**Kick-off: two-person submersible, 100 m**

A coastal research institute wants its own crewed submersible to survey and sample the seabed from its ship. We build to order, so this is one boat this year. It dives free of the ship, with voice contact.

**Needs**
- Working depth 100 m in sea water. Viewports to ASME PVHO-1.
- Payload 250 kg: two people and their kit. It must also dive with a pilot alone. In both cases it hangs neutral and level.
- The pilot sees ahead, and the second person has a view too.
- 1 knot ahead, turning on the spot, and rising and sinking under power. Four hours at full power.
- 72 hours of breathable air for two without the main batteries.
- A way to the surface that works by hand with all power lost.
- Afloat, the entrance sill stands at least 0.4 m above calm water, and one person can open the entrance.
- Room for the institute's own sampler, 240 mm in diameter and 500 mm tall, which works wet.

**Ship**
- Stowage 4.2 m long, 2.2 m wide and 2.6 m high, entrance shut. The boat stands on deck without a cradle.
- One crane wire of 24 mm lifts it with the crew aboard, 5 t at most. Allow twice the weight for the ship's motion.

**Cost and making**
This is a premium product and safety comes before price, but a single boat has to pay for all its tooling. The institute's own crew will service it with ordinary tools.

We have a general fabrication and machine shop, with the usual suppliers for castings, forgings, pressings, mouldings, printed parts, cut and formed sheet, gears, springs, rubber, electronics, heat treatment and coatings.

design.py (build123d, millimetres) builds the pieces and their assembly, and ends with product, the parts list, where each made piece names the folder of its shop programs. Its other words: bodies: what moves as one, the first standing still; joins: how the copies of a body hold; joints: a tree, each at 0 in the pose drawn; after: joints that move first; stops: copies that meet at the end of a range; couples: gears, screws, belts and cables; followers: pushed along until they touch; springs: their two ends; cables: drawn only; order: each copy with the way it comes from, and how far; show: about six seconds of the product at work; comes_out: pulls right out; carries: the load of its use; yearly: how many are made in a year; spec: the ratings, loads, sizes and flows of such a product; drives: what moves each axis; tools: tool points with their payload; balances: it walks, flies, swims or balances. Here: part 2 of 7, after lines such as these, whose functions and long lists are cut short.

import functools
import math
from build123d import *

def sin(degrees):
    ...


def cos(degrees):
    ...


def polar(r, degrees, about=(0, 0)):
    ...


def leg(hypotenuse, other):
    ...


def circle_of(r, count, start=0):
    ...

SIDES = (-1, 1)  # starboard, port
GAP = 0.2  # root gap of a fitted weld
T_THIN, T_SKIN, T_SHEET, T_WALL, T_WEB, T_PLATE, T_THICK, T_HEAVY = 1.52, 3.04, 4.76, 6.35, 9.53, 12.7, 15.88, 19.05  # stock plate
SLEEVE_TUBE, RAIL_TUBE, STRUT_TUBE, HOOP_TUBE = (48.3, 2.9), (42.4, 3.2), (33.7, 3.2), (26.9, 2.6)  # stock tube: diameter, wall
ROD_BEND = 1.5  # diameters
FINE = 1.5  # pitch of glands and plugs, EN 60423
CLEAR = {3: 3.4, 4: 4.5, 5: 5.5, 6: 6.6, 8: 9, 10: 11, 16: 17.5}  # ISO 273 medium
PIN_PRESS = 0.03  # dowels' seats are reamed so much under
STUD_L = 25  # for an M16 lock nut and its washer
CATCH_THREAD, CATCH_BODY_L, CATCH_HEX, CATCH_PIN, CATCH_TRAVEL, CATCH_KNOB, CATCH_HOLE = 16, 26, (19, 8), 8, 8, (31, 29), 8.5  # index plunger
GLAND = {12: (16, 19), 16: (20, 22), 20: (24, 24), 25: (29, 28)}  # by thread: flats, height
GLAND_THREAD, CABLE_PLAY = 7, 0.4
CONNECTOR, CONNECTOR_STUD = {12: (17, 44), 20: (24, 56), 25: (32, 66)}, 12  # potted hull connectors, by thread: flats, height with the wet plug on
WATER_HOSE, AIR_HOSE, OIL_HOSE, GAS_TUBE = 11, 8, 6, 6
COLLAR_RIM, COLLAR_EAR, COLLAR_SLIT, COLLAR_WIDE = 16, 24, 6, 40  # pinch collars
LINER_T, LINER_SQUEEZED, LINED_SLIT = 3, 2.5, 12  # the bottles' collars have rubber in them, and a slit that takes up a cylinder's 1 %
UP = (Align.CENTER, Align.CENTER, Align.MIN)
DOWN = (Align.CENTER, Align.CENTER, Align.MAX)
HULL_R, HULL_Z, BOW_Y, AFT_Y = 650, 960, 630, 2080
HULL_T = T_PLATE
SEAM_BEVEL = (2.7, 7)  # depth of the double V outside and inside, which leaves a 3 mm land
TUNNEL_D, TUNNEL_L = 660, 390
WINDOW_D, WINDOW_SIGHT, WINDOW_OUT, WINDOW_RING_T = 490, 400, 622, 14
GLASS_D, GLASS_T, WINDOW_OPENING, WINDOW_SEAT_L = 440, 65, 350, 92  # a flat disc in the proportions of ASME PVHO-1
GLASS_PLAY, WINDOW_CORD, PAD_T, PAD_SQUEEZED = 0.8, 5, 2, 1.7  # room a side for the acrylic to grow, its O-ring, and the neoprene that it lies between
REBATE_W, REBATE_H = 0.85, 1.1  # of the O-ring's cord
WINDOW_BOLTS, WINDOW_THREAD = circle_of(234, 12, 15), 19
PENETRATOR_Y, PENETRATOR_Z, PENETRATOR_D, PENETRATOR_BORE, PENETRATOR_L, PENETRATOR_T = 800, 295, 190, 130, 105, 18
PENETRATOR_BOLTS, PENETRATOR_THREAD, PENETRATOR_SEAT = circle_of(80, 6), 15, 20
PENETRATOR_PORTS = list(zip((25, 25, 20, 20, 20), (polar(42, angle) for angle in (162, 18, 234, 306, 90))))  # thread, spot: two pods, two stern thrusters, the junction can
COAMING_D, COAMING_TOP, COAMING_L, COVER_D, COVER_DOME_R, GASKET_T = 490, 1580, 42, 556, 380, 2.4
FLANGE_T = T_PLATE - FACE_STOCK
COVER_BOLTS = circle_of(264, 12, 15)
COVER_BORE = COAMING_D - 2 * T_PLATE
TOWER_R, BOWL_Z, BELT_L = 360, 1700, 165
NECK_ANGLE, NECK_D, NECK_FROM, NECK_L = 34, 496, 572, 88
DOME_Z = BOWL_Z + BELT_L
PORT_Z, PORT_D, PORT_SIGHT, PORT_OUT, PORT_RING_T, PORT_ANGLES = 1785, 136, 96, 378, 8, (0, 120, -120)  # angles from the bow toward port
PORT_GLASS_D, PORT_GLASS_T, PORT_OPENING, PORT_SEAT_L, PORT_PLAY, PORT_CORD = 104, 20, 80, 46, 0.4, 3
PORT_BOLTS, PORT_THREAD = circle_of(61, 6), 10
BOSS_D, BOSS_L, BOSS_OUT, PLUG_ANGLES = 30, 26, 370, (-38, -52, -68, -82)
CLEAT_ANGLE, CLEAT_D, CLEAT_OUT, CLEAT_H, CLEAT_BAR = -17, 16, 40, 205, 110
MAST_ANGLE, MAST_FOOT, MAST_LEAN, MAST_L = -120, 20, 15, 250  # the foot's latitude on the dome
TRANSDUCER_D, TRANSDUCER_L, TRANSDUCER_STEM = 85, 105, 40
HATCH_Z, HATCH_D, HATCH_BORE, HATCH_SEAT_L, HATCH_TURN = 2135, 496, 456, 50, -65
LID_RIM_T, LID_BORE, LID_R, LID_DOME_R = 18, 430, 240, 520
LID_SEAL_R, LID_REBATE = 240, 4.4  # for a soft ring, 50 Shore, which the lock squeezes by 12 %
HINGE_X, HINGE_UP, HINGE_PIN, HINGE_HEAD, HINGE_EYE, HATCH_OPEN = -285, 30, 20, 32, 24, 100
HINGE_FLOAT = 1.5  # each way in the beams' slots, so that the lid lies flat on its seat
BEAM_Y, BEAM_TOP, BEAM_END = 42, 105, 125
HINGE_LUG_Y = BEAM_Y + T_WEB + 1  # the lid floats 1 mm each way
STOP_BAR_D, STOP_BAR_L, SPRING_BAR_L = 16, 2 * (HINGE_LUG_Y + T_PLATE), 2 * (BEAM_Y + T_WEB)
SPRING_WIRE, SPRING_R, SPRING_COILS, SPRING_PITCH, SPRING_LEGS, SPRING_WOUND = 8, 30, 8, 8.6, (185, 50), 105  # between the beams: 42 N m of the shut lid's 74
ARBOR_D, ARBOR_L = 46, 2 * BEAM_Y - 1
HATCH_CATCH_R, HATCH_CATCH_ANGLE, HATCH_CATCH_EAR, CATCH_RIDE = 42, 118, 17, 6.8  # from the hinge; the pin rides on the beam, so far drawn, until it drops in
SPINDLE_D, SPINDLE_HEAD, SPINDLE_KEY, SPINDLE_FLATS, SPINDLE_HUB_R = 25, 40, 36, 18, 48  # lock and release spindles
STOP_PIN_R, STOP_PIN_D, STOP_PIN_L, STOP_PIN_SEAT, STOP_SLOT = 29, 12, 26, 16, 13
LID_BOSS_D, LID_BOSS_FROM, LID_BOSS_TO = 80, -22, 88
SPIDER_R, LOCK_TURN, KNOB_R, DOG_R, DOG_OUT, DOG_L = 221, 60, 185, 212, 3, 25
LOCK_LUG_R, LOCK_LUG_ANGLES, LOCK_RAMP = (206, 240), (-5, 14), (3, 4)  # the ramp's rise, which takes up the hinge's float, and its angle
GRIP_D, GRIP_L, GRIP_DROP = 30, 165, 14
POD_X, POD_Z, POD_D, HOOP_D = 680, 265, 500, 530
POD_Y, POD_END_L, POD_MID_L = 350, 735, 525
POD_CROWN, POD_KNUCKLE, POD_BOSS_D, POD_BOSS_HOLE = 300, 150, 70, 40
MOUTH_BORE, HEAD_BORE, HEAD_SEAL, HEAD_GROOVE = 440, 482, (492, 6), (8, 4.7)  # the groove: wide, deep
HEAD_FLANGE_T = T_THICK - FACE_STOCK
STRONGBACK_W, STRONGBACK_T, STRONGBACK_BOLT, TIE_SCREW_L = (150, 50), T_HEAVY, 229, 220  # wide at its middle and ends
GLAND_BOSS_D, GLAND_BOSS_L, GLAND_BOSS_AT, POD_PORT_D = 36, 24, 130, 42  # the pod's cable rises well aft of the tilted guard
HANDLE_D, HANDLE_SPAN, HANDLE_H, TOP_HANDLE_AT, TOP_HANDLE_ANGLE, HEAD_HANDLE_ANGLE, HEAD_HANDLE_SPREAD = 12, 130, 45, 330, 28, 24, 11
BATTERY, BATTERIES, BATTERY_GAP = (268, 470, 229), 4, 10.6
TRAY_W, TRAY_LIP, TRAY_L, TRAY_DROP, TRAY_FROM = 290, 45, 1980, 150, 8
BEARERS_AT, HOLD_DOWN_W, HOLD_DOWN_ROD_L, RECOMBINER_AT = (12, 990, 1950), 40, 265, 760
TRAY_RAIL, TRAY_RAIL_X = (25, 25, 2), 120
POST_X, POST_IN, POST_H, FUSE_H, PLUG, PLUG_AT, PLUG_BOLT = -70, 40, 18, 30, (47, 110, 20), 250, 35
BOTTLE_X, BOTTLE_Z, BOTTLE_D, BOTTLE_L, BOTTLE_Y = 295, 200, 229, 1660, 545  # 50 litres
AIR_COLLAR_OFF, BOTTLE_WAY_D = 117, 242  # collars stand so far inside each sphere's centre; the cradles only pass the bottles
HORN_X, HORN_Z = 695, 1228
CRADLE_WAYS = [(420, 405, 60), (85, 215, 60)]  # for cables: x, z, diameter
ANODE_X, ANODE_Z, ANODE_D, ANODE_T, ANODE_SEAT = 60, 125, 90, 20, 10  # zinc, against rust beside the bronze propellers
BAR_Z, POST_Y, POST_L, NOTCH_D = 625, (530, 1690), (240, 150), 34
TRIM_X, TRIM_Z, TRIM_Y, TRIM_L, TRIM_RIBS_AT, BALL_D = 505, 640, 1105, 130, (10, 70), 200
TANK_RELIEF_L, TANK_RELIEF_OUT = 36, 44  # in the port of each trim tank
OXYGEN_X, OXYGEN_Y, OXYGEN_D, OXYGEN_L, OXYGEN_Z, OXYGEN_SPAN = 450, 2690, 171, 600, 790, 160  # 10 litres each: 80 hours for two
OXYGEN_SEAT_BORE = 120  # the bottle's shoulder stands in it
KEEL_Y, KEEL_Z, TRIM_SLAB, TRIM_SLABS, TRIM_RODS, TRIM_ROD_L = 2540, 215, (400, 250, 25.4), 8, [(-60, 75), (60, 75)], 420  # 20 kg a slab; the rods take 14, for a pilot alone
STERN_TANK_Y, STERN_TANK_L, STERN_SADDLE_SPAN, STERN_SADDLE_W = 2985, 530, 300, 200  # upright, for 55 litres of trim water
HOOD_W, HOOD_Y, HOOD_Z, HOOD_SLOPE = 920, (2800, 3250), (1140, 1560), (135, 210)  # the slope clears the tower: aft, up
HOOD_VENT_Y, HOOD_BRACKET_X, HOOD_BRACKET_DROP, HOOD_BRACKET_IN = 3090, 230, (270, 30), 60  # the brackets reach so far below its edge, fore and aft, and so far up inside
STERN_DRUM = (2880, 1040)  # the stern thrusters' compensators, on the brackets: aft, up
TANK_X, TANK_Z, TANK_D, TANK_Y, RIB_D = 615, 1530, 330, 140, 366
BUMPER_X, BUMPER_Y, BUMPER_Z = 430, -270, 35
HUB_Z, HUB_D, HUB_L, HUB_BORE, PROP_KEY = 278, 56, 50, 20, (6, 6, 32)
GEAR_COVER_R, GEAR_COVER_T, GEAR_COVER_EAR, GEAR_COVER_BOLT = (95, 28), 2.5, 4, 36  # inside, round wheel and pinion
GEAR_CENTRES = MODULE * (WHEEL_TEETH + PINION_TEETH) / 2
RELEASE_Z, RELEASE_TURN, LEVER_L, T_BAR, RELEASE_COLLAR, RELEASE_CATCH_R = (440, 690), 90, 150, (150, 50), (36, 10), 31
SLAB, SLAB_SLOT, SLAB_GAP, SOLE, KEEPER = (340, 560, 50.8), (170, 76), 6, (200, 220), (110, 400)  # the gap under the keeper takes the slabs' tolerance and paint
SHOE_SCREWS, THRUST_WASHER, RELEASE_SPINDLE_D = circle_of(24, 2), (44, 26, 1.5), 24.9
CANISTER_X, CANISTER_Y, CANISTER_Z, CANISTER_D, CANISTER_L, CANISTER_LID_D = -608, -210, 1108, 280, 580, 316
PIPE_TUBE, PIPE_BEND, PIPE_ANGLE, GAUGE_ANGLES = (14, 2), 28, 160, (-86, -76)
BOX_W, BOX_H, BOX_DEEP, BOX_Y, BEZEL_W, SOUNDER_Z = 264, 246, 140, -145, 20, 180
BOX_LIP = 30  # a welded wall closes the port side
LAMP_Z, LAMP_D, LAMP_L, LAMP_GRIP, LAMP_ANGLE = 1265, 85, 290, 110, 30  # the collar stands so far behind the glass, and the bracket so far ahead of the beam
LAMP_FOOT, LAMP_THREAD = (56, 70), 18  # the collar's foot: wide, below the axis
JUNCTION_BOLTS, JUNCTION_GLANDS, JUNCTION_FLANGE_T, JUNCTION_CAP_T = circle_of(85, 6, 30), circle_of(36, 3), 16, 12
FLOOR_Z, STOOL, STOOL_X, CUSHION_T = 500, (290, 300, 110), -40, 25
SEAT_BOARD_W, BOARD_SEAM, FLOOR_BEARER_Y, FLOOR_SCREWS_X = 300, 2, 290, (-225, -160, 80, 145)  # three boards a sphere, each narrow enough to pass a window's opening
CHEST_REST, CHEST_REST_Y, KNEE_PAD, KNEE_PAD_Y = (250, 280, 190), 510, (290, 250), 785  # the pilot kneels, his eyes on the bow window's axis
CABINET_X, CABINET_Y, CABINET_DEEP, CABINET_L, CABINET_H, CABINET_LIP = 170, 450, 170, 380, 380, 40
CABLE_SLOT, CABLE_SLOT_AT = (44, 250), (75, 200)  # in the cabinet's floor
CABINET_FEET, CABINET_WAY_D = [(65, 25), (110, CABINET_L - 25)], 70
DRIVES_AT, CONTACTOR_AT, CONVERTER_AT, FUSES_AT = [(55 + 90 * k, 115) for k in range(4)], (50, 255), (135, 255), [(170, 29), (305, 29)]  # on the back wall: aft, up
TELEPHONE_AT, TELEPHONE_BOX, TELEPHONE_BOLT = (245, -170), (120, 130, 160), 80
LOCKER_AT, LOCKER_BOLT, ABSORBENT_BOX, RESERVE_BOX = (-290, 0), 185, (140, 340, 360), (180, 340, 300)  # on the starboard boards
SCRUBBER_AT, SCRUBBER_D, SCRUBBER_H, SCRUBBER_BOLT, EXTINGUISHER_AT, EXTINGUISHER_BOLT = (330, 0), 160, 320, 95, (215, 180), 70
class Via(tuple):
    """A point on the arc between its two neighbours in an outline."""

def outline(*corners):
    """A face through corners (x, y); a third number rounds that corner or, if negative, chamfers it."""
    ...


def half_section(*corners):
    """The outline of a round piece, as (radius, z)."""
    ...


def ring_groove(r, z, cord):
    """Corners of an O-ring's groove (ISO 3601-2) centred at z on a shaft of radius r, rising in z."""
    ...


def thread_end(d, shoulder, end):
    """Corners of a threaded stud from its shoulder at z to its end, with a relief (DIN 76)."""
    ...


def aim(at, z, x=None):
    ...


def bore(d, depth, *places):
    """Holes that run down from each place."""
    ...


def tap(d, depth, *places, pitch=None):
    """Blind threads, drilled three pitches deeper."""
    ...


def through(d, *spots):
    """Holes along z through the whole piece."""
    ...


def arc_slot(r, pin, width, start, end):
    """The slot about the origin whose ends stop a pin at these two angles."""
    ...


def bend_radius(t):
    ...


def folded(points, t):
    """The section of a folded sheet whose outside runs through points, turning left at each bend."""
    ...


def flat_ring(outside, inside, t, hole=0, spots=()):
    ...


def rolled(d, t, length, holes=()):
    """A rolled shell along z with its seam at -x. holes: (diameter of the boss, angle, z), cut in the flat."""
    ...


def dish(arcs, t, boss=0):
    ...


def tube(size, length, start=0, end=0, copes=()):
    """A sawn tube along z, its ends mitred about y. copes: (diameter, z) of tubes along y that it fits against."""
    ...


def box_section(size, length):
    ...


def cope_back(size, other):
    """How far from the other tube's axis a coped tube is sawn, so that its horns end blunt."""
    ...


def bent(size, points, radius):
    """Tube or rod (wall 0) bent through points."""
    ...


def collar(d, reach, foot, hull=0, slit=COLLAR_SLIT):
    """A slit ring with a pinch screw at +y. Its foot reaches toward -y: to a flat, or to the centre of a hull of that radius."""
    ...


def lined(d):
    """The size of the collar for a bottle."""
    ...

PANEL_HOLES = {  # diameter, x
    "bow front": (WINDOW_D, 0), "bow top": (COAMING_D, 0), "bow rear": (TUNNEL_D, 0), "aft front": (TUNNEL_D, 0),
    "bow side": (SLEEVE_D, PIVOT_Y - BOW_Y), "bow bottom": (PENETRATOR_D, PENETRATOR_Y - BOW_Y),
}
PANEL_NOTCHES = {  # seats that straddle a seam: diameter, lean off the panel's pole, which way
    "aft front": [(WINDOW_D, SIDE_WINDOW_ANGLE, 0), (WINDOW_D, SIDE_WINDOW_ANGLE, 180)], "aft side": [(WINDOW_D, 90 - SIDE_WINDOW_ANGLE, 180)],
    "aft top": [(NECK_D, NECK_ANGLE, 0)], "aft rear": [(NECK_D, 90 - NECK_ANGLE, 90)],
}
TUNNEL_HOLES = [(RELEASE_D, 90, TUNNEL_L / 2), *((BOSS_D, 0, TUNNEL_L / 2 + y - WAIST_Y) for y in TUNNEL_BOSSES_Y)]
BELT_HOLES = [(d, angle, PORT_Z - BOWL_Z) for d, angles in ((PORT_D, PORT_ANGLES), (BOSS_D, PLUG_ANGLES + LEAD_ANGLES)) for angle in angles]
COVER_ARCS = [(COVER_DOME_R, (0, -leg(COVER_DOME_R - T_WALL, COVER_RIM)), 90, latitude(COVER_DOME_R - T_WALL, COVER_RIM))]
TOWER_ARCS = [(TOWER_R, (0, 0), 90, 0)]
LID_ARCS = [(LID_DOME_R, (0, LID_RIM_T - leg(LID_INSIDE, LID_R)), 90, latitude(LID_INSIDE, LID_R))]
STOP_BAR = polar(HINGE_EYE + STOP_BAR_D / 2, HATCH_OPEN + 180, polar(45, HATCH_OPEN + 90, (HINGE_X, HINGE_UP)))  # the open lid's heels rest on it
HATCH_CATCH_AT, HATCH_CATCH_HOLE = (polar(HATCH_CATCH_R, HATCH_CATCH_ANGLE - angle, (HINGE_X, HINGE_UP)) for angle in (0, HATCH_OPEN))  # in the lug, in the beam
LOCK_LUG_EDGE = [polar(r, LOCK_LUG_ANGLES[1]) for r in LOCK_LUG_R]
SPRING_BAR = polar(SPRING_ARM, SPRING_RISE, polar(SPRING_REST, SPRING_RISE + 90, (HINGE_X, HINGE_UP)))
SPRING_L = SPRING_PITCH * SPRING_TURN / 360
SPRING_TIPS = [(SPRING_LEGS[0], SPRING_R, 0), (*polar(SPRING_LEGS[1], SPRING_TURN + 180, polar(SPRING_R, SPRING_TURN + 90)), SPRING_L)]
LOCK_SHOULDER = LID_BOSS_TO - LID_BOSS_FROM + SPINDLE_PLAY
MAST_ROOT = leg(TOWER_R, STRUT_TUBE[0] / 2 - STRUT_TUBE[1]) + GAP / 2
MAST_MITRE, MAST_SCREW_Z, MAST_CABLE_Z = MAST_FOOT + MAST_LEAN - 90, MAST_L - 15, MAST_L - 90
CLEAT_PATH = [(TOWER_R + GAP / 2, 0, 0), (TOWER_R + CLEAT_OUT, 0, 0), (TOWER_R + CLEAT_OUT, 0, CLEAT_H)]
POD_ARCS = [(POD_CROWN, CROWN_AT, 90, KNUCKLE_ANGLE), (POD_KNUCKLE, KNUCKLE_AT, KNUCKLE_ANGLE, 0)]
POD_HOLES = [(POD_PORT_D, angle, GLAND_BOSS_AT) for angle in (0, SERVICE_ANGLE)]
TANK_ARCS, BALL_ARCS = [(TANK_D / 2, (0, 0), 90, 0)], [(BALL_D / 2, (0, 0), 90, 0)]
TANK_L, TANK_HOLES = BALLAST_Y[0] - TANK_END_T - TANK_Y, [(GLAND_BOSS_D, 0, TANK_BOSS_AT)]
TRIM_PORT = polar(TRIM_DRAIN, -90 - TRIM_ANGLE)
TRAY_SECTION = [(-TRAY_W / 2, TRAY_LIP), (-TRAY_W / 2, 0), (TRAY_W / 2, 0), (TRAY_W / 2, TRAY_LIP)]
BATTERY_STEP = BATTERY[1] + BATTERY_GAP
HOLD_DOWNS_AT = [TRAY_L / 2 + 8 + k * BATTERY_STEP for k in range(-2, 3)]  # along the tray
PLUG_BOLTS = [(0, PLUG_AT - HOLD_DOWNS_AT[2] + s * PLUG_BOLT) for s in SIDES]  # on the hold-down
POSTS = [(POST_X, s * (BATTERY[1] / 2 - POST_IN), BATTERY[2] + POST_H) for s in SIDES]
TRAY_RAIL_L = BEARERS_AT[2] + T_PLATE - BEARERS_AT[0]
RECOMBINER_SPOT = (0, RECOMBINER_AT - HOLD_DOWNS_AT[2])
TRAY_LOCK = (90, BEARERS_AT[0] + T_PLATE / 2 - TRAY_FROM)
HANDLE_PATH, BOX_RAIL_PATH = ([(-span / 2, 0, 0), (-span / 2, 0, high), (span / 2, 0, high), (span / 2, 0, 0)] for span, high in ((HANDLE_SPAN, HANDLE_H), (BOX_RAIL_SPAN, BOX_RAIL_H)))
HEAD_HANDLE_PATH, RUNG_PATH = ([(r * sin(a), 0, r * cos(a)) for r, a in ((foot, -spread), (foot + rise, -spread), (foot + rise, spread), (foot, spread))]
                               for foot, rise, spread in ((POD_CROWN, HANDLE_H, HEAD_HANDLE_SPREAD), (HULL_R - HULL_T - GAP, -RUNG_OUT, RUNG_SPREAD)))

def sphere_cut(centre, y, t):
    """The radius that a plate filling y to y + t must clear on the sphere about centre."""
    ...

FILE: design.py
VENT_UP = GLAND_BOSS_L - T_SKIN - 1  # a vent's boss ends just inside the tank's top
HOOD_SECTION = [(HOOD_Y[1], HOOD_Z[0]), (HOOD_Y[1], HOOD_Z[1]), (HOOD_Y[0] + HOOD_SLOPE[0], HOOD_Z[1]), (HOOD_Y[0], HOOD_Z[1] - HOOD_SLOPE[1]), (HOOD_Y[0], HOOD_Z[0])]
OXYGEN_OFF = math.hypot(OXYGEN_X, OXYGEN_Y - AFT_Y)
OXYGEN_SEAT_Z = OXYGEN_Z + OXYGEN_D / 2 - leg(OXYGEN_D / 2, OXYGEN_SEAT_BORE / 2)

HUB_END = HUB_Z + HUB_L
SHAFT_END = HUB_END + STUD_L
GEAR_COVER_BOLTS = [(GEAR_CENTRES, s * GEAR_COVER_BOLT) for s in SIDES]
WEIGHT_Z = RELEASE_Z[0] - SLAB_GAP - 2 * SLAB[2]
RELEASE_SHOULDERS = (WEIGHT_Z - T_SKIN - T_PLATE, RELEASE_Z[1] + THRUST_WASHER[2])
RELEASE_SEALS_Z = (RELEASE_Z[0] + 20, RELEASE_Z[1] - 20)

JUNCTION_PORTS = [(20, spot) for spot in JUNCTION_GLANDS]
CANISTER_R = CANISTER_D / 2
PIPE_PATH = [(CANISTER_R - 6, 0, CANISTER_L - 55), (CANISTER_R + 40, 0, CANISTER_L - 55), (CANISTER_R + 90, 0, 130)]
GAUGE_PATH = [(CANISTER_R + GAP / 2, 0, CANISTER_L - 300), (CANISTER_R + 36, 0, CANISTER_L - 300), (CANISTER_R + 36, 0, CANISTER_L - 40), (CANISTER_R + GAP / 2, 0, CANISTER_L - 40)]
CANISTER_HOLES = [(PIPE_TUBE[0], 0, PIPE_PATH[0][2])]
BOX_SECTION = [(BOX_W / 2, BOX_H - BOX_LIP), (BOX_W / 2, BOX_H), (-BOX_W / 2, BOX_H), (-BOX_W / 2, 0)]
STOOL_SECTION, CHEST_REST_SECTION = ([(wide / 2, 0), (wide / 2, high), (-wide / 2, high), (-wide / 2, 0)] for wide, _, high in (STOOL, CHEST_REST))
LAMP_BRACKET_Z = LAMP_Z - LAMP_FOOT[1] - T_WEB
LAMP_FOOT_THREAD = aim((0, -LAMP_FOOT[1], T_PLATE / 2), (0, -1, 0))
CHASSIS_SECTION = [(0, CABINET_LIP), (0, 0), (CABINET_DEEP, 0), (CABINET_DEEP, CABINET_H), (0, CABINET_H), (0, CABINET_H - CABINET_LIP)]
FLOOR_R = leg(HULL_R - HULL_T, HULL_Z - FLOOR_Z) - GAP
FLOOR_TOP = FLOOR_Z + T_WALL
FLOOR_SEAMS = [STOOL_X + s * SEAT_BOARD_W / 2 for s in SIDES]
FLOOR_SCREWS = [(x, s * (FLOOR_BEARER_Y + T_PLATE / 2)) for x in FLOOR_SCREWS_X for s in SIDES]
UNIT_SCREWS = {name: [(x, y + s * bolt) for s in SIDES] for name, (x, y), bolt in (("scrubber", SCRUBBER_AT, SCRUBBER_BOLT), ("extinguisher", EXTINGUISHER_AT, EXTINGUISHER_BOLT),
                                                                                   ("telephone", TELEPHONE_AT, TELEPHONE_BOLT), ("locker", LOCKER_AT, LOCKER_BOLT))}
BOW_FLOOR_THREADS = [(CABINET_X + x, CABINET_Y - BOW_Y + y) for x, y in CABINET_FEET]
AFT_FLOOR_THREADS = UNIT_SCREWS["scrubber"] + UNIT_SCREWS["extinguisher"] + UNIT_SCREWS["telephone"]
RISER_X = CABINET_X + CABLE_SLOT_AT[0]
AIR_OUTLET_Y = BOTTLE_Y + BOTTLE_L + 42
MODULES_AT = [*DRIVES_AT, CONTACTOR_AT, CONVERTER_AT, *((*spot, 90) for spot in FUSES_AT)]


# ---- Pressure hull ----

def panel(name):
    """One sixth of a sphere about +z; one die presses them all. Its edges are bevelled to a double V. A notch is trimmed along z, which leaves a groove for the seat's weld."""
    with BuildPart() as piece:
        Sphere(HULL_R, rotation=(0, 90, 0))
        Sphere(HULL_R - HULL_T, rotation=(0, 90, 0), mode=Mode.SUBTRACT)
        for plane in (Plane.XZ, Plane.YZ):
            extrude(plane * outline((0, GAP / 2), (HULL_R, HULL_R + GAP / 2), (-HULL_R, HULL_R + GAP / 2)), HULL_R, both=True, mode=Mode.INTERSECT)
        outer, inner = HULL_R - SEAM_BEVEL[0], HULL_R - HULL_T + SEAM_BEVEL[1]
        for turn, plane in ((0, Plane.XZ), (90, Plane.YZ)):
            with BuildSketch():
                Ellipse(outer, outer * cos(45), rotation=turn)
            extrude(amount=HULL_R, mode=Mode.INTERSECT)
            with BuildSketch(plane):
                Ellipse(inner, inner * cos(45))
            extrude(amount=HULL_R, both=True, mode=Mode.SUBTRACT)
        if name in PANEL_HOLES:
            d, x = PANEL_HOLES[name]
            through(d + GAP, (x, 0))
        for d, lean, way in PANEL_NOTCHES.get(name, ()):
            r = (d + GAP) / 2
            with BuildSketch():
                with Locations(*(polar(leg(face, r) * sin(lean), way) for face in (HULL_R - HULL_T, HULL_R))):
                    Ellipse(r * cos(lean), r, rotation=way + 180)
            extrude(amount=HULL_R, mode=Mode.SUBTRACT)
    return piece.part


def make_bow_front_panel():
    return panel("bow front")


def make_bow_side_panel():
    return panel("bow side")


def make_bow_top_panel():
    return panel("bow top")


def make_bow_rear_panel():
    return panel("bow rear")


def make_bow_bottom_panel():
    return panel("bow bottom")


def make_aft_front_panel():
    return panel("aft front")


def make_aft_side_panel():
    return panel("aft side")


def make_aft_top_panel():
    return panel("aft top")


def make_aft_rear_panel():
    return panel("aft rear")


def make_aft_bottom_panel():
    return panel("aft bottom")


def make_tunnel():
    return rolled(TUNNEL_D, HULL_T, TUNNEL_L, TUNNEL_HOLES)


def window_seat(d, length, opening, glass, t, play, cord, screw, thread_depth, bolts, stock):
    """The glass lies on a gasket on the ledge, under a cushion; the O-ring sits round it in a rebate. stock is what is left to machine after welding."""
    pocket, rebate = glass / 2 + play - stock, glass / 2 + REBATE_W * cord - stock
    step, ledge = stock - PAD_SQUEEZED - REBATE_H * cord, stock - t - 2 * PAD_SQUEEZED
    with BuildPart() as seat:
        revolve(half_section((opening / 2, -length, -2), (d / 2, -length, -2), (d / 2, stock, -1 - stock), (rebate, stock, -0.5 - 2 * stock), (rebate, step), (pocket, step),
                             (pocket, ledge), (opening / 2, ledge, -1 - stock)), Axis.Z)
        if not stock:
            tap(screw, thread_depth, *bolts)
    return seat.part


def pane(d, t):
    with BuildPart() as glass:
        revolve(half_section((0, -t), (d / 2, -t, -1), (d / 2, 0, -0.5), (0, 0)), Axis.Z)
    return glass.part


def retaining_ring(d, sight, t, glass, play, cord, screw, bolts):
    """Its lip centres it in the seat's rebate, and shuts the O-ring in."""
    inner, outer = glass / 2 + play, glass / 2 + REBATE_W * cord - 0.15
    with BuildPart() as ring:
        revolve(half_section((sight / 2, 0), (inner, 0), (inner, -PAD_SQUEEZED), (outer, -PAD_SQUEEZED, -0.3), (outer, 0), (d / 2, 0, -0.5), (d / 2, t, -t / 8), (sight / 2, t, -t / 3)), Axis.Z)
        through(CLEAR[screw], *bolts)
    return ring.part


def make_window_seat(stock=0):
    return window_seat(WINDOW_D, WINDOW_SEAT_L, WINDOW_OPENING, GLASS_D, GLASS_T, GLASS_PLAY, WINDOW_CORD, 8, WINDOW_THREAD, WINDOW_BOLTS, stock)


def make_window_gasket():
    return flat_ring(GLASS_D, WINDOW_OPENING, PAD_T)


def make_window_cushion():
    return flat_ring(GLASS_D, WINDOW_SIGHT, PAD_T)


def make_window():
    return pane(GLASS_D, GLASS_T)


def make_window_ring():
    return retaining_ring(WINDOW_D, WINDOW_SIGHT, WINDOW_RING_T, GLASS_D, GLASS_PLAY, WINDOW_CORD, 8, WINDOW_BOLTS)


def make_port_seat(stock=0):
    return window_seat(PORT_D, PORT_SEAT_L, PORT_OPENING, PORT_GLASS_D, PORT_GLASS_T, PORT_PLAY, PORT_CORD, 5, PORT_THREAD, PORT_BOLTS, stock)


def make_port_gasket():
    return flat_ring(PORT_GLASS_D, PORT_OPENING, PAD_T)


def make_port_cushion():
    return flat_ring(PORT_GLASS_D, PORT_SIGHT, PAD_T)


def make_port_glass():
    return pane(PORT_GLASS_D, PORT_GLASS_T)


def make_port_ring():
    return retaining_ring(PORT_D, PORT_SIGHT, PORT_RING_T, PORT_GLASS_D, PORT_PLAY, PORT_CORD, 5, PORT_BOLTS)


def make_penetrator_seat(stock=0):
    r, way_r = PENETRATOR_BORE / 2 - stock, PENETRATOR_BORE / 2 - 3
    with BuildPart() as seat:
        revolve(half_section((way_r, -PENETRATOR_L, -3), (PENETRATOR_D / 2, -PENETRATOR_L, -2), (PENETRATOR_D / 2, stock, -1 - stock), (r, stock, -1.5 - 2 * stock),
                             (r, stock - PENETRATOR_SEAT), (way_r, stock - PENETRATOR_SEAT)), Axis.Z)
        if not stock:
            tap(8, PENETRATOR_THREAD, *PENETRATOR_BOLTS)
    return seat.part


def sealed_plate(d, t, spigot, screw, bolts, ports):
    """A plate with an O-ring on its spigot; ports are (thread, spot)."""
    r = spigot / 2 - 0.05
    with BuildPart() as plate:
        revolve(half_section((0, -16), (r, -16, -1), *ring_groove(r, -8, 4), (r, 0), (d / 2, 0, -0.5), (d / 2, t, -1.5), (0, t)), Axis.Z)
        through(CLEAR[screw], *bolts)
        for size, (x, y) in ports:
            through(size - FINE, (x, y))
            bore(size, CONNECTOR_STUD + 2, (x, y, t))
    return plate.part


def make_penetrator_plate():
    return sealed_plate(PENETRATOR_D, PENETRATOR_T, PENETRATOR_BORE, 8, PENETRATOR_BOLTS, PENETRATOR_PORTS)


def make_coaming():
    return rolled(COAMING_D, T_PLATE, COAMING_L)


def make_coaming_flange():
    return flat_ring(COVER_D, COVER_BORE, FLANGE_T, 8, COVER_BOLTS)


def make_cover_gasket():
    return flat_ring(COVER_D, COVER_BORE, 3, CLEAR[8], COVER_BOLTS)


def make_cover_flange():
    return flat_ring(COVER_D, COVER_BORE, FLANGE_T, CLEAR[8], COVER_BOLTS)


def make_cover_dome():
    return dish(COVER_ARCS, T_WALL)


def make_cover_eye():
    with BuildPart() as eye:
        extrude(outline((-20, 0), (20, 0), (20, 20), Via((0, 40)), (-20, 20)), T_WEB)
        through(18, (0, 20))
    return eye.part


# ---- Tower ----

def make_neck_ring():
    with BuildPart() as ring:
        revolve(half_section((HATCH_BORE / 2, 0, -4), (NECK_D / 2, 0, -2), (NECK_D / 2, NECK_L, -2), (HATCH_BORE / 2, NECK_L, -4)), Axis.Z)
    return ring.part


def make_tower_bowl():
    """Drawn crown up. The neck's opening is trimmed flat, which bevels it for the weld."""
    neck = Vector(sin(NECK_ANGLE), 0, cos(NECK_ANGLE))
    with BuildPart() as bowl:
        Sphere(TOWER_R, arc_size1=0, align=None)
        Sphere(TOWER_R - T_WEB, arc_size1=0, align=None, mode=Mode.SUBTRACT)
        split(bisect_by=Plane(neck * leg(TOWER_R - T_WEB, (NECK_D + GAP) / 2), z_dir=neck), keep=Keep.BOTTOM)
    return bowl.part


def make_tower_belt():
    return rolled(2 * TOWER_R, T_WEB, BELT_L, BELT_HOLES)


def make_tower_dome():
    return dish(TOWER_ARCS, T_WEB, HATCH_D)


def weld_boss(d, length, screw):
    with BuildPart() as boss:
        revolve(half_section((screw / 2, -length), (d / 2, -length, -1), (d / 2, 0, -1), (screw / 2, 0)), Axis.Z)
    return boss.part


def make_hull_boss():
    return weld_boss(BOSS_D, BOSS_L, 12)


def make_blanking_plug():
    """DIN 910, M12 x 1.5."""
    with BuildPart() as plug:
        revolve(half_section((0, -12), (6, -12), (6, 0), (8.5, 0), (8.5, 3), (0, 3)), Axis.Z)
        with BuildSketch(Plane.XY.offset(3)):
            RegularPolygon(6.5, 6, major_radius=False)
        extrude(amount=6)
    return plug.part


def make_cleat_stem():
    return bent((CLEAT_D, 0), CLEAT_PATH, ROD_BEND * CLEAT_D)


def round_bar(d, length):
    with BuildPart() as bar:
        Cylinder(d / 2, length, align=UP)
    return bar.part


def make_cleat_bar():
    return round_bar(CLEAT_D, CLEAT_BAR)


def make_mast():
    with BuildPart() as mast:
        add(tube(STRUT_TUBE, MAST_L, start=MAST_MITRE))
        bore(4, STRUT_TUBE[0] / 2, radial(Pos(), STRUT_TUBE[0] / 2, 0, MAST_SCREW_Z))
        bore(12, STRUT_TUBE[0] / 2, radial(Pos(), STRUT_TUBE[0] / 2, 0, MAST_CABLE_Z))  # for the cable's gland
    return mast.part


def make_mast_brace():
    """Drawn as (out, up) from the dome's centre."""
    foot = polar(STRUT_TUBE[0] / 2, 180 - MAST_LEAN, polar(MAST_ROOT, MAST_FOOT))
    low, high = (polar(run, 90 - MAST_LEAN, foot) for run in (110, MAST_L - 25))
    with BuildPart() as brace:
        with BuildSketch():
            add(outline(low, high, polar(14, 180 - MAST_LEAN, high), polar(TOWER_R - 10, 40), polar(TOWER_R - 10, 31)))
            Circle(TOWER_R + GAP, mode=Mode.SUBTRACT)
        extrude(amount=T_WALL)
    return brace.part


def make_transducer():
    with BuildPart() as head:
        revolve(half_section((0, -TRANSDUCER_STEM), (13.5, -TRANSDUCER_STEM, -1), (13.5, 0), (TRANSDUCER_D / 2, 0, -3), (TRANSDUCER_D / 2, TRANSDUCER_L, 8), (0, TRANSDUCER_L)), Axis.Z)
    return head.part


# ---- Hatch (z = 0 on the seat's face) ----

def make_hatch_seat(stock=0):
    with BuildPart() as seat:
        revolve(half_section((HATCH_BORE / 2, -HATCH_SEAT_L, -3), (HATCH_D / 2, -HATCH_SEAT_L, -2), (HATCH_D / 2, stock, -1 - stock), (HATCH_BORE / 2, stock, -1 - stock)), Axis.Z)
    return seat.part


def make_lock_lug():
    """The plastic tip of a dog screw rides up the ramp under its leading edge, draws the lid down on the seal, and stays on the flat by friction."""
    near, far = LOCK_LUG_EDGE
    with BuildPart() as lug:
        with BuildSketch():
            add(outline((*polar(LOCK_LUG_R[0], LOCK_LUG_ANGLES[0]), 6), polar(LOCK_LUG_R[1], LOCK_LUG_ANGLES[0]), far, (*near, 6)))
            Circle(HATCH_BORE / 2 - GAP / 2, mode=Mode.INTERSECT)
        extrude(amount=T_PLATE)
        rise, angle = LOCK_RAMP
        along = Vector(*near) - Vector(*far)
        with BuildSketch(Plane(near, x_dir=(-along.Y, along.X, 0), z_dir=along)):
            add(outline((0, 0), (rise * cos(angle) / sin(angle), 0), (0, rise)))
        extrude(amount=HATCH_BORE, both=True, mode=Mode.SUBTRACT)
    return lug.part


def make_lid_rim(stock=0):
    """The sea presses the O-ring into the corner of its rebate."""
    with BuildPart() as rim:
        revolve(half_section((LID_BORE / 2, -stock, -1 - stock), (LID_SEAL_R + stock, -stock), (LID_SEAL_R + stock, LID_REBATE - stock), (HATCH_D / 2, LID_REBATE - stock, -0.5 - stock),
                             (HATCH_D / 2, LID_RIM_T, -2), (LID_BORE / 2, LID_RIM_T, -1)), Axis.Z)
    return rim.part


def make_lid_dome():
    return dish(LID_ARCS, T_WALL, LID_BOSS_D)


def spindle_sleeve(d, start, end, pin_z):
    """Reamed for a spindle after welding, with a seat for a stop pin in one end."""
    with BuildPart() as sleeve:
        revolve(half_section((SPINDLE_D / 2, start, -1), (d / 2, start, -1), (d / 2, end, -1), (SPINDLE_D / 2, end, -1)), Axis.Z)
        seat = aim((-STOP_PIN_R, 0, pin_z), (0, 0, 1 if pin_z == end else -1))
        bore(STOP_PIN_D - PIN_PRESS, STOP_PIN_SEAT, seat)
    return sleeve.part


def make_lid_boss():
    return spindle_sleeve(LID_BOSS_D, LID_BOSS_FROM, LID_BOSS_TO, LID_BOSS_FROM)


def make_hatch_beam():
    """Drawn as (from the lid's axis, up). The pin lies in a slot, and carries nothing once the lid is shut."""
    heel = HINGE_X - HINGE_EYE
    with BuildPart() as beam:
        with BuildSketch():
            add(outline((heel, HINGE_UP - HINGE_EYE, 20), (-HATCH_D / 2 - 8, HINGE_UP - HINGE_EYE), (-HATCH_D / 2 - 8, LID_RIM_T), (BEAM_END, LID_RIM_T),
                        (BEAM_END, BEAM_TOP, 10), (heel, BEAM_TOP, 15)))
            with Locations(LID_ARCS[0][1]):
                Circle(leg(LID_DOME_R, BEAM_Y) + GAP, mode=Mode.SUBTRACT)
            with Locations((HINGE_X, HINGE_UP)):
                SlotCenterToCenter(2 * HINGE_FLOAT, HINGE_PIN + 0.5, rotation=90, mode=Mode.SUBTRACT)
        extrude(amount=T_WEB)
        through(STOP_BAR_D + 0.1, SPRING_BAR)
        through(CATCH_HOLE + 0.5 + 2 * HINGE_FLOAT, HATCH_CATCH_HOLE)
    return beam.part


def make_hinge_lug():
    """Drawn like the beam; it stands on the dome, and its ear carries the catch."""
    front, back, top = -HATCH_D / 2 - 13, STOP_BAR[0] - 28, HATCH_CATCH_AT[1] + HATCH_CATCH_EAR
    with BuildPart() as lug:
        with BuildSketch():
            add(outline((front, -100), (front, HINGE_UP + 10, 20), (HATCH_CATCH_AT[0] + HATCH_CATCH_EAR - 4, top, 15), (HATCH_CATCH_AT[0] - HATCH_CATCH_EAR, top, 15),
                        (back, HINGE_UP, 30), (back, STOP_BAR[1] - 25, 20), (HINGE_X - 15, -100)))
            with Locations((0, DOME_Z - HATCH_Z)):
                Circle(leg(TOWER_R, HINGE_LUG_Y) + GAP, mode=Mode.SUBTRACT)
        extrude(amount=T_PLATE)
        through(HINGE_PIN + 0.1, (HINGE_X, HINGE_UP))
        through(STOP_BAR_D + 0.1, STOP_BAR)
        through(CATCH_THREAD, HATCH_CATCH_AT)
    return lug.part


def make_stop_bar():
    return round_bar(STOP_BAR_D, STOP_BAR_L)


def make_spring_bar():
    return round_bar(STOP_BAR_D, SPRING_BAR_L)


def make_hatch_spring():
    """Drawn like the beam, about the hinge: one leg lifts the spring bar, and the other lies against the stop bar."""
    with BuildPart() as spring:
        with BuildLine() as path:
            coil = Helix(SPRING_PITCH, SPRING_L, SPRING_R, mode=Mode.PRIVATE).rotate(Axis.Z, 90)
            Line(SPRING_TIPS[0], coil @ 0)
            add(coil)
            Line(coil @ 1, SPRING_TIPS[1])
        with BuildSketch(Plane(SPRING_TIPS[0], z_dir=(1, 0, 0))):
            Circle(SPRING_WIRE / 2)
        sweep(path=path.wire())
    return spring.part


def make_spring_arbor():
    with BuildPart() as arbor:
        revolve(half_section((HINGE_PIN / 2 + 0.25, 0, -1), (ARBOR_D / 2, 0, -1), (ARBOR_D / 2, ARBOR_L, -1), (HINGE_PIN / 2 + 0.25, ARBOR_L, -1)), Axis.Z)
    return arbor.part


def headed_pin(d, grip, head, land, screw, stud_length):
    """The head's underside is z = 0; the nut draws a washer, centred on the land, against the shoulder."""
    with BuildPart() as pin:
        revolve(half_section((0, -0.4 * d), (head / 2, -0.4 * d, -1.5), (head / 2, 0, -0.5), (d / 2, 0), (d / 2, grip, -0.5), (land / 2, grip), (land / 2, grip + 2.5),
                             *thread_end(screw, grip + 2.5, grip + stud_length), (0, grip + stud_length)), Axis.Z)
    return pin.part


def make_hinge_pin():
    return headed_pin(HINGE_PIN, STOP_BAR_L + 1, HINGE_HEAD, 16.6, 16, STUD_L)


def make_hatch_grip():
    return round_bar(GRIP_D, GRIP_L)


def make_grip_bridge():
    """Between the beams' ends."""
    with BuildPart() as bridge:
        with BuildSketch():
            RectangleRounded(2 * BEAM_Y, GRIP_D + 2, 2)
        extrude(amount=T_WEB)
    return bridge.part


def two_flats(z, length):
    """Cuts a spindle down to its flats, from z up."""
    with Locations((0, SPINDLE_FLATS / 2 + 10, z), (0, -SPINDLE_FLATS / 2 - 10, z)):
        Box(2 * SPINDLE_D, 20, length, align=UP, mode=Mode.SUBTRACT)


def flatted_hole():
    """Cuts the mate of those flats through a plate."""
    r, half = SPINDLE_D / 2 + 0.1, SPINDLE_FLATS / 2 + 0.1
    extrude(outline((leg(r, half), -half), Via((r, 0)), (leg(r, half), half), (-leg(r, half), half), Via((-r, 0)), (-leg(r, half), -half)), 2 * T_PLATE, mode=Mode.SUBTRACT)

def make_lock_spindle():
    """Drawn from its head down into the cabin. A socket spanner on the head works the lock from outside."""
    r, end = SPINDLE_D / 2 - 0.03, LOCK_SHOULDER + T_PLATE - 0.5
    with BuildPart() as spindle:
        revolve(half_section((0, -14), (SPINDLE_HEAD / 2, -14, -1.5), (SPINDLE_HEAD / 2, 0, -0.5), (r, 0), *ring_groove(r, 20, 3), *ring_groove(r, 35, 3), (r, end, -0.5),
                             *thread_end(16, end, end + STUD_L), (0, end + STUD_L)), Axis.Z)
        with BuildSketch():
            Circle(SPINDLE_HEAD)
            RegularPolygon(SPINDLE_KEY / 2, 6, major_radius=False, mode=Mode.SUBTRACT)
        extrude(amount=-14, mode=Mode.SUBTRACT)
        two_flats(LOCK_SHOULDER, 40)
    return spindle.part


def make_lock_spider():
    with BuildPart() as spider:
        with BuildSketch():
            Circle(SPINDLE_HUB_R)
            with PolarLocations(0, 3):
                add(outline((0, -24), (SPIDER_R, -13, 8), (SPIDER_R, 13, 8), (0, 24)))
            add(arc_slot(STOP_PIN_R, STOP_PIN_D, STOP_SLOT, 180 - LOCK_TURN, 180), mode=Mode.SUBTRACT)
        extrude(amount=T_PLATE)
        flatted_hole()
        through(8, *circle_of(DOG_R, 3))
        through(10, *circle_of(KNOB_R, 3)[1:])
    return spider.part


def make_handle():
    """A fixed ball handle on an M10 stud."""
    with BuildPart() as handle:
        revolve(half_section((0, -12), (5, -12), (5, 0), (9, 0), (9, 30), Via((20, 48)), (0, 68)), Axis.Z)
    return handle.part


# ---- Pods (z runs aft from the mouth, x up) ----

def make_pod_end_course():
    return rolled(POD_D, T_WALL, POD_END_L, POD_HOLES)


def make_pod_middle_course():
    return rolled(POD_D, T_WALL, POD_MID_L)


def make_pod_hoop():
    return flat_ring(HOOP_D, POD_D + 2 * GAP, T_PLATE)


def make_pod_tail():
    return dish(POD_ARCS, T_WALL)


def make_pod_head():
    return dish(POD_ARCS, T_WALL, POD_BOSS_HOLE)


def make_mouth_flange():
    return flat_ring(HOOP_D, MOUTH_BORE, FLANGE_T, 8, circle_of(STRONGBACK_BOLT, 2, 90))


def make_head_flange():
    """It bears on the mouth's flange; the sea presses the O-ring against the groove's inner wall."""
    (wide, deep), r = HEAD_GROOVE, HEAD_SEAL[0] / 2
    with BuildPart() as flange:
        revolve(half_section((HEAD_BORE / 2, 0), (r, 0), (r, deep), (r + wide, deep), (r + wide, 0), (HOOP_D / 2, 0), (HOOP_D / 2, HEAD_FLANGE_T), (HEAD_BORE / 2, HEAD_FLANGE_T)), Axis.Z)
    return flange.part


def make_head_boss():
    with BuildPart() as boss:
        revolve(half_section((CLEAR[16] / 2, -14), (POD_BOSS_HOLE / 2, -14, -1), (POD_BOSS_HOLE / 2, 0), (POD_BOSS_D / 2, 0), (POD_BOSS_D / 2, 12, -3), (CLEAR[16] / 2, 12)), Axis.Z)
    return boss.part


def make_strongback():
    """Its round ends pilot the head, and one screw in its middle draws the head onto the mouth with 10 kN."""
    middle, end, r = STRONGBACK_W[0] / 2, STRONGBACK_W[1] / 2, HEAD_BORE / 2
    with BuildPart() as bar:
        with BuildSketch():
            add(outline((middle, 0, 100), (end, r), (-end, r), (-middle, 0, 100), (-end, -r), (end, -r)))
            Circle(r - 1.2, mode=Mode.INTERSECT)
        extrude(amount=STRONGBACK_T)
        through(16, (0, 0))
        through(CLEAR[8], *circle_of(STRONGBACK_BOLT, 2, 90))
    return bar.part


def make_gland_boss():
    return weld_boss(GLAND_BOSS_D, GLAND_BOSS_L, 20)


def make_pod_boss():
    return weld_boss(POD_PORT_D, GLAND_BOSS_L, 25)


def screw_in(d, height):
    """A valve or plug with a hexagon, on a stud."""
    with BuildPart() as body:
        revolve(half_section((0, -10), (d / 2, -10), (d / 2, 0), (d / 2 + 3, 0), (d / 2 + 3, height, -2), (0, height)), Axis.Z)
        with BuildSketch():
            RegularPolygon(d / 2 + 3.5, 6, major_radius=False)
        extrude(amount=9)
    return body.part


def make_relief_valve():
    return screw_in(25, 26)


def make_purge_plug():
    """Takes the air hose that sweeps the pod through to its relief valve, while it charges."""
    return screw_in(25, 12)


def make_cabin_relief_valve():
    return screw_in(12, 30)


def make_recombiner():
    with BuildPart() as can:
        revolve(half_section((0, -6), (3, -6), (3, 0), (25, 0, -2), (25, 60, 5), (0, 60)), Axis.Z)
    return can.part


def make_grab_handle():
    return bent((HANDLE_D, 0), HANDLE_PATH, ROD_BEND * HANDLE_D)


def make_head_handle():
    """Drawn about the centre of the head's crown."""
    return bent((HANDLE_D, 0), HEAD_HANDLE_PATH, ROD_BEND * HANDLE_D)


def make_tray_bearer():
    """Drawn as (across, up) about the pod's axis; its horns guide the tray."""
    side, top = TRAY_W / 2 + 1, 30 - TRAY_DROP
    with BuildPart() as bearer:
        with BuildSketch():
            add(outline((-POD_D, top), (-side, top, -4), (-side, -TRAY_DROP), (side, -TRAY_DROP), (side, top, -4), (POD_D, top), (0, -POD_D)))
            Circle(POD_D / 2 - T_WALL - GAP / 2, mode=Mode.INTERSECT)
            with Locations((0, -TRAY_DROP - 55)):
                Circle(20, mode=Mode.SUBTRACT)  # limber hole
            with Locations((0, -TRAY_DROP)):
                RectangleRounded(24, 48, 5, mode=Mode.SUBTRACT)  # the hold-down nuts pass here
            with Locations(*((s * TRAY_RAIL_X, -TRAY_DROP) for s in SIDES)):
                RectangleRounded(TRAY_RAIL[1] + GAP, 2 * TRAY_RAIL[0], 2, mode=Mode.SUBTRACT)
        extrude(amount=T_PLATE)
        tap(8, 14, *(aim((s * TRAY_LOCK[0], -TRAY_DROP, T_PLATE / 2), (0, 1, 0)) for s in SIDES))
    return bearer.part


def make_tray_rail():
    """Greased; it carries the tray over all its travel."""
    return box_section(TRAY_RAIL, TRAY_RAIL_L)


def make_battery_tray():
    with BuildPart() as tray:
        extrude(folded(TRAY_SECTION, T_SHEET), TRAY_L)
        bore(CLEAR[10], T_SHEET, *(aim((0, T_SHEET, z), (0, 1, 0)) for z in HOLD_DOWNS_AT))
        bore(CLEAR[8], T_SHEET, *(aim((s * TRAY_LOCK[0], T_SHEET, TRAY_LOCK[1]), (0, 1, 0)) for s in SIDES))
    return tray.part


def make_hold_down():
    with BuildPart() as bar:
        with BuildSketch():
            RectangleRounded(HOLD_DOWN_W, 4 * BATTERY_STEP + 30, 5)
        extrude(amount=T_WALL)
        through(CLEAR[10], *((0, z - HOLD_DOWNS_AT[2]) for z in HOLD_DOWNS_AT))
        through(5, *PLUG_BOLTS)
        through(6, RECOMBINER_SPOT)
    return bar.part


def make_battery():
    wide, long, high = BATTERY
    with BuildPart() as block:
        with BuildSketch():
            RectangleRounded(wide, long, 10)
        extrude(amount=high)
        with Locations(*POSTS):
            Cylinder(9, POST_H, align=DOWN)
        bore(8, 14, *POSTS)
        with Locations((70, 0, high)), GridLocations(0, long / 6.5, 1, 6):
            Cylinder(13, 8, align=UP)  # cell caps
    return block.part


def make_battery_fuse():
    with BuildPart() as fuse:
        Box(22, 22, FUSE_H, align=UP)
        Cylinder(4, 10, align=DOWN)
    return fuse.part


def make_battery_plug():
    """Parted to draw the tray."""
    with BuildPart() as plug:
        with BuildSketch():
            RectangleRounded(*PLUG[:2], 4)
        extrude(amount=PLUG[2])
        through(CLEAR[5], (0, -PLUG_BOLT), (0, PLUG_BOLT))
    return plug.part


# ---- Cradles and what they carry (plates are drawn as outboard, up) ----

def cradle_cuts(sides):
    with Locations((0, HULL_Z)):
        Circle(HULL_R + GAP / 2, mode=Mode.SUBTRACT)
    for s in sides:
        for x, z, d in [(POD_X, POD_Z, POD_D + GAP), (BOTTLE_X, BOTTLE_Z, BOTTLE_WAY_D), (ANODE_X, ANODE_Z, 8), *CRADLE_WAYS]:
            with Locations((s * x, z)):
                Circle(d / 2, mode=Mode.SUBTRACT)


def make_fore_cradle():
    half = [(130, 70, 60), (BUMPER_X - 30, 10, 20), (BUMPER_X + 60, 10, 20), (POD_X, POD_Z), (POD_X - 20, 540, 30), (520, 680)]
    with BuildPart() as cradle:
        with BuildSketch():
            add(outline(*half, *((-x, *rest) for x, *rest in half[::-1])))
            cradle_cuts(SIDES)
        extrude(amount=T_PLATE)
    return cradle.part


def make_aft_cradle():
    """One side; its horn runs up round the sphere as a ring frame."""
    with BuildPart() as cradle:
        with BuildSketch():
            add(outline((0, 70), (130, 70), (BUMPER_X, 30, 60), (520, 50), (POD_X, POD_Z), (HORN_X, 520), (HORN_X, 1040, 400), (640, HORN_Z), (0, HORN_Z)))
            cradle_cuts([1])
        extrude(amount=T_PLATE)
    return cradle.part


def make_anode():
    r, hole, recess = ANODE_D / 2, CLEAR[8] / 2, 9
    with BuildPart() as anode:
        revolve(half_section((hole, 0), (r, 0), (r - 5, ANODE_T, 8), (recess, ANODE_T), (recess, ANODE_SEAT), (hole, ANODE_SEAT)), Axis.Z)
    return anode.part


def make_fore_post():
    return tube(STRUT_TUBE, POST_L[0])


def make_aft_post():
    return tube(STRUT_TUBE, POST_L[1])


def make_side_bar():
    back, span = cope_back(STRUT_TUBE, STRUT_TUBE[0]), POST_Y[1] - POST_Y[0]
    return tube(STRUT_TUBE, span - 2 * back, copes=[(NOTCH_D - GAP, -back), (NOTCH_D - GAP, span - back)])


def bottle(d, length):
    """A gas cylinder with its valve, standing on z = 0."""
    r = d / 2
    with BuildPart() as cylinder:
        revolve(half_section((0, 0), (r, 0, 0.5 * r), (r, length - r), Via(polar(r, 45, (0, length - r))), (22, length - r + leg(r, 22)), (22, length + 20), (14, length + 20),
                             (14, length + 65), (26, length + 65), (26, length + 85, 5), (0, length + 85)), Axis.Z)
        with Locations(radial(Pos(), 0, 0, length + 42)):
            Cylinder(9, 35, align=UP)  # outlet
    return cylinder.part


def make_air_bottle():
    return bottle(BOTTLE_D, BOTTLE_L)


def make_air_bottle_collar():
    return collar(lined(BOTTLE_D), math.hypot(BOTTLE_X, BOTTLE_Z - HULL_Z), 60, sphere_cut(0, AIR_COLLAR_OFF, T_PLATE) - GAP / 2, LINED_SLIT)


def make_oxygen_bottle():
    return bottle(OXYGEN_D, OXYGEN_L)


def make_oxygen_collar():
    return collar(lined(OXYGEN_D), OXYGEN_OFF, 60, sphere_cut(0, OXYGEN_SPAN / 2, T_PLATE), LINED_SLIT)


def make_oxygen_seat():
    """Drawn like the collar."""
    r = OXYGEN_SEAT_BORE / 2 + COLLAR_RIM
    with BuildPart() as seat:
        with BuildSketch():
            add(outline((-r, -OXYGEN_OFF), (r, -OXYGEN_OFF), (r, 0), Via((0, r)), (-r, 0)))
            with Locations((0, -OXYGEN_OFF)):
                Circle(sphere_cut(HULL_Z, OXYGEN_SEAT_Z - T_PLATE, T_PLATE), mode=Mode.SUBTRACT)
        extrude(amount=T_PLATE)
        through(OXYGEN_SEAT_BORE, (0, 0))
    return seat.part


def make_trim_tank_head():
    return dish(BALL_ARCS, T_SKIN)


def make_trim_tank_shell():
    return rolled(BALL_D, T_SKIN, TRIM_L)


def make_trim_tank_rib():
    return flat_ring(BALL_D + 24, BALL_D + 2 * GAP, T_WALL)


def make_trim_tank_end():
    """Closes the tank, and carries it from the tunnel."""
    off = math.hypot(TRIM_X, TRIM_Z - HULL_Z)
    with BuildPart() as end:
        with BuildSketch():
            Circle(BALL_D / 2 + 18)
            Rectangle(off, 110, align=(Align.MAX, Align.CENTER))
            with Locations((-off, 0)):
                Circle(TUNNEL_D / 2 + GAP / 2, mode=Mode.SUBTRACT)
        extrude(amount=T_THICK)
        through(20, TRIM_PORT)  # for the water line, at the tank's bottom
    return end.part


def make_tank_relief_valve():
    """The water line runs through it; its side port lets water out to the sea, as the boat rises too."""
    flats = GLAND[20][0] + 3
    with BuildPart() as valve:
        with BuildSketch():
            RegularPolygon(flats / 2, 6, major_radius=False, rotation=30)
        extrude(amount=TANK_RELIEF_L)
        Cylinder(10, 10, align=DOWN)
        with Locations(radial(Pos(), 0, 0, TANK_RELIEF_L / 2 - 4)):
            Cylinder(10, TANK_RELIEF_OUT, align=UP)
        through(WATER_HOSE - 3, (0, 0))
        bore(20, GLAND_THREAD + 2, (0, 0, TANK_RELIEF_L))
    return valve.part


def make_trim_keel():
    """Drawn as (aft, up) about the middle of the weights."""
    half, low = TRIM_SLAB[0] / 2, TRIM_SLAB[1] / 2
    with BuildPart() as keel:
        with BuildSketch():
            add(outline((-half, 0, 20), (half, 0, 20), (half, low, 40), (-40, 310), (-half, 200)))
            with Locations((AFT_Y - KEEL_Y, HULL_Z - KEEL_Z)):
                Circle(HULL_R + GAP / 2, mode=Mode.SUBTRACT)
        extrude(amount=T_PLATE)
        through(CLEAR[16], *TRIM_RODS)
    return keel.part


def make_trim_weight():
    """Slabs are added or left off to suit the crew."""
    with BuildPart() as slab:
        with BuildSketch():
            RectangleRounded(*TRIM_SLAB[:2], 25)
        extrude(amount=TRIM_SLAB[2])
        through(CLEAR[16], *TRIM_RODS)
    return slab.part


def make_stern_tank_shell():
    return rolled(TANK_D, T_SHEET, STERN_TANK_L)


def make_stern_tank_bottom():
    return dish(TANK_ARCS, T_SHEET, GLAND_BOSS_D)


def make_stern_tank_saddle():
    """Drawn in plan, from the sphere's centre."""
    off = STERN_TANK_Y - AFT_Y
    with BuildPart() as saddle:
        with BuildSketch():
            Rectangle(STERN_SADDLE_W, off, align=(Align.CENTER, Align.MIN))
            Circle(sphere_cut(0, STERN_SADDLE_SPAN / 2, T_WEB), mode=Mode.SUBTRACT)
            with Locations((0, off)):
                Circle(TANK_D / 2 + GAP / 2, mode=Mode.SUBTRACT)
        extrude(amount=T_WEB)
    return saddle.part


def make_stern_hood():
    """Drawn as (aft, up)."""
    with BuildPart() as hood:
        extrude(folded(HOOD_SECTION, T_SKIN), HOOD_W)
        bore(GLAND_BOSS_D + 2 * GAP, T_SKIN, aim((HOOD_VENT_Y, HOOD_Z[1], HOOD_W / 2), (0, 1, 0)))
    return hood.part


def make_hood_end():
    with BuildPart() as end:
        extrude(outline(HOOD_SECTION[0], *((*p, bend_radius(T_SKIN) + T_SKIN) for p in HOOD_SECTION[1:-1]), HOOD_SECTION[-1]), T_SKIN)
    return end.part


def make_hood_bracket():
    """Drawn as (aft, up); it reaches up between the hood's walls."""
    front, back, edge, root = HOOD_Y[0] + T_SKIN + GAP / 2, HOOD_Y[1] - T_SKIN - GAP / 2, HOOD_Z[0], AFT_Y + HULL_R - 130
    with BuildPart() as bracket:
        with BuildSketch():
            add(outline((root, edge - HOOD_BRACKET_DROP[0]), (back, edge - HOOD_BRACKET_DROP[1], 10), (back, edge + HOOD_BRACKET_IN), (front, edge + HOOD_BRACKET_IN), (front, edge), (root, edge)))
            with Locations((AFT_Y, HULL_Z)):
                Circle(sphere_cut(0, HOOD_BRACKET_X, T_WEB), mode=Mode.SUBTRACT)
        extrude(amount=T_WEB)
        through(16, STERN_DRUM)
    return bracket.part


# ---- Upper tanks, ballast tanks, deck ----

def make_tank_shell():
    return rolled(TANK_D, T_SHEET, TANK_L, TANK_HOLES)


def make_tank_head():
    return dish(TANK_ARCS, T_SHEET)


def make_tank_rib():
    return flat_ring(RIB_D, TANK_D + 2 * GAP, T_WEB)
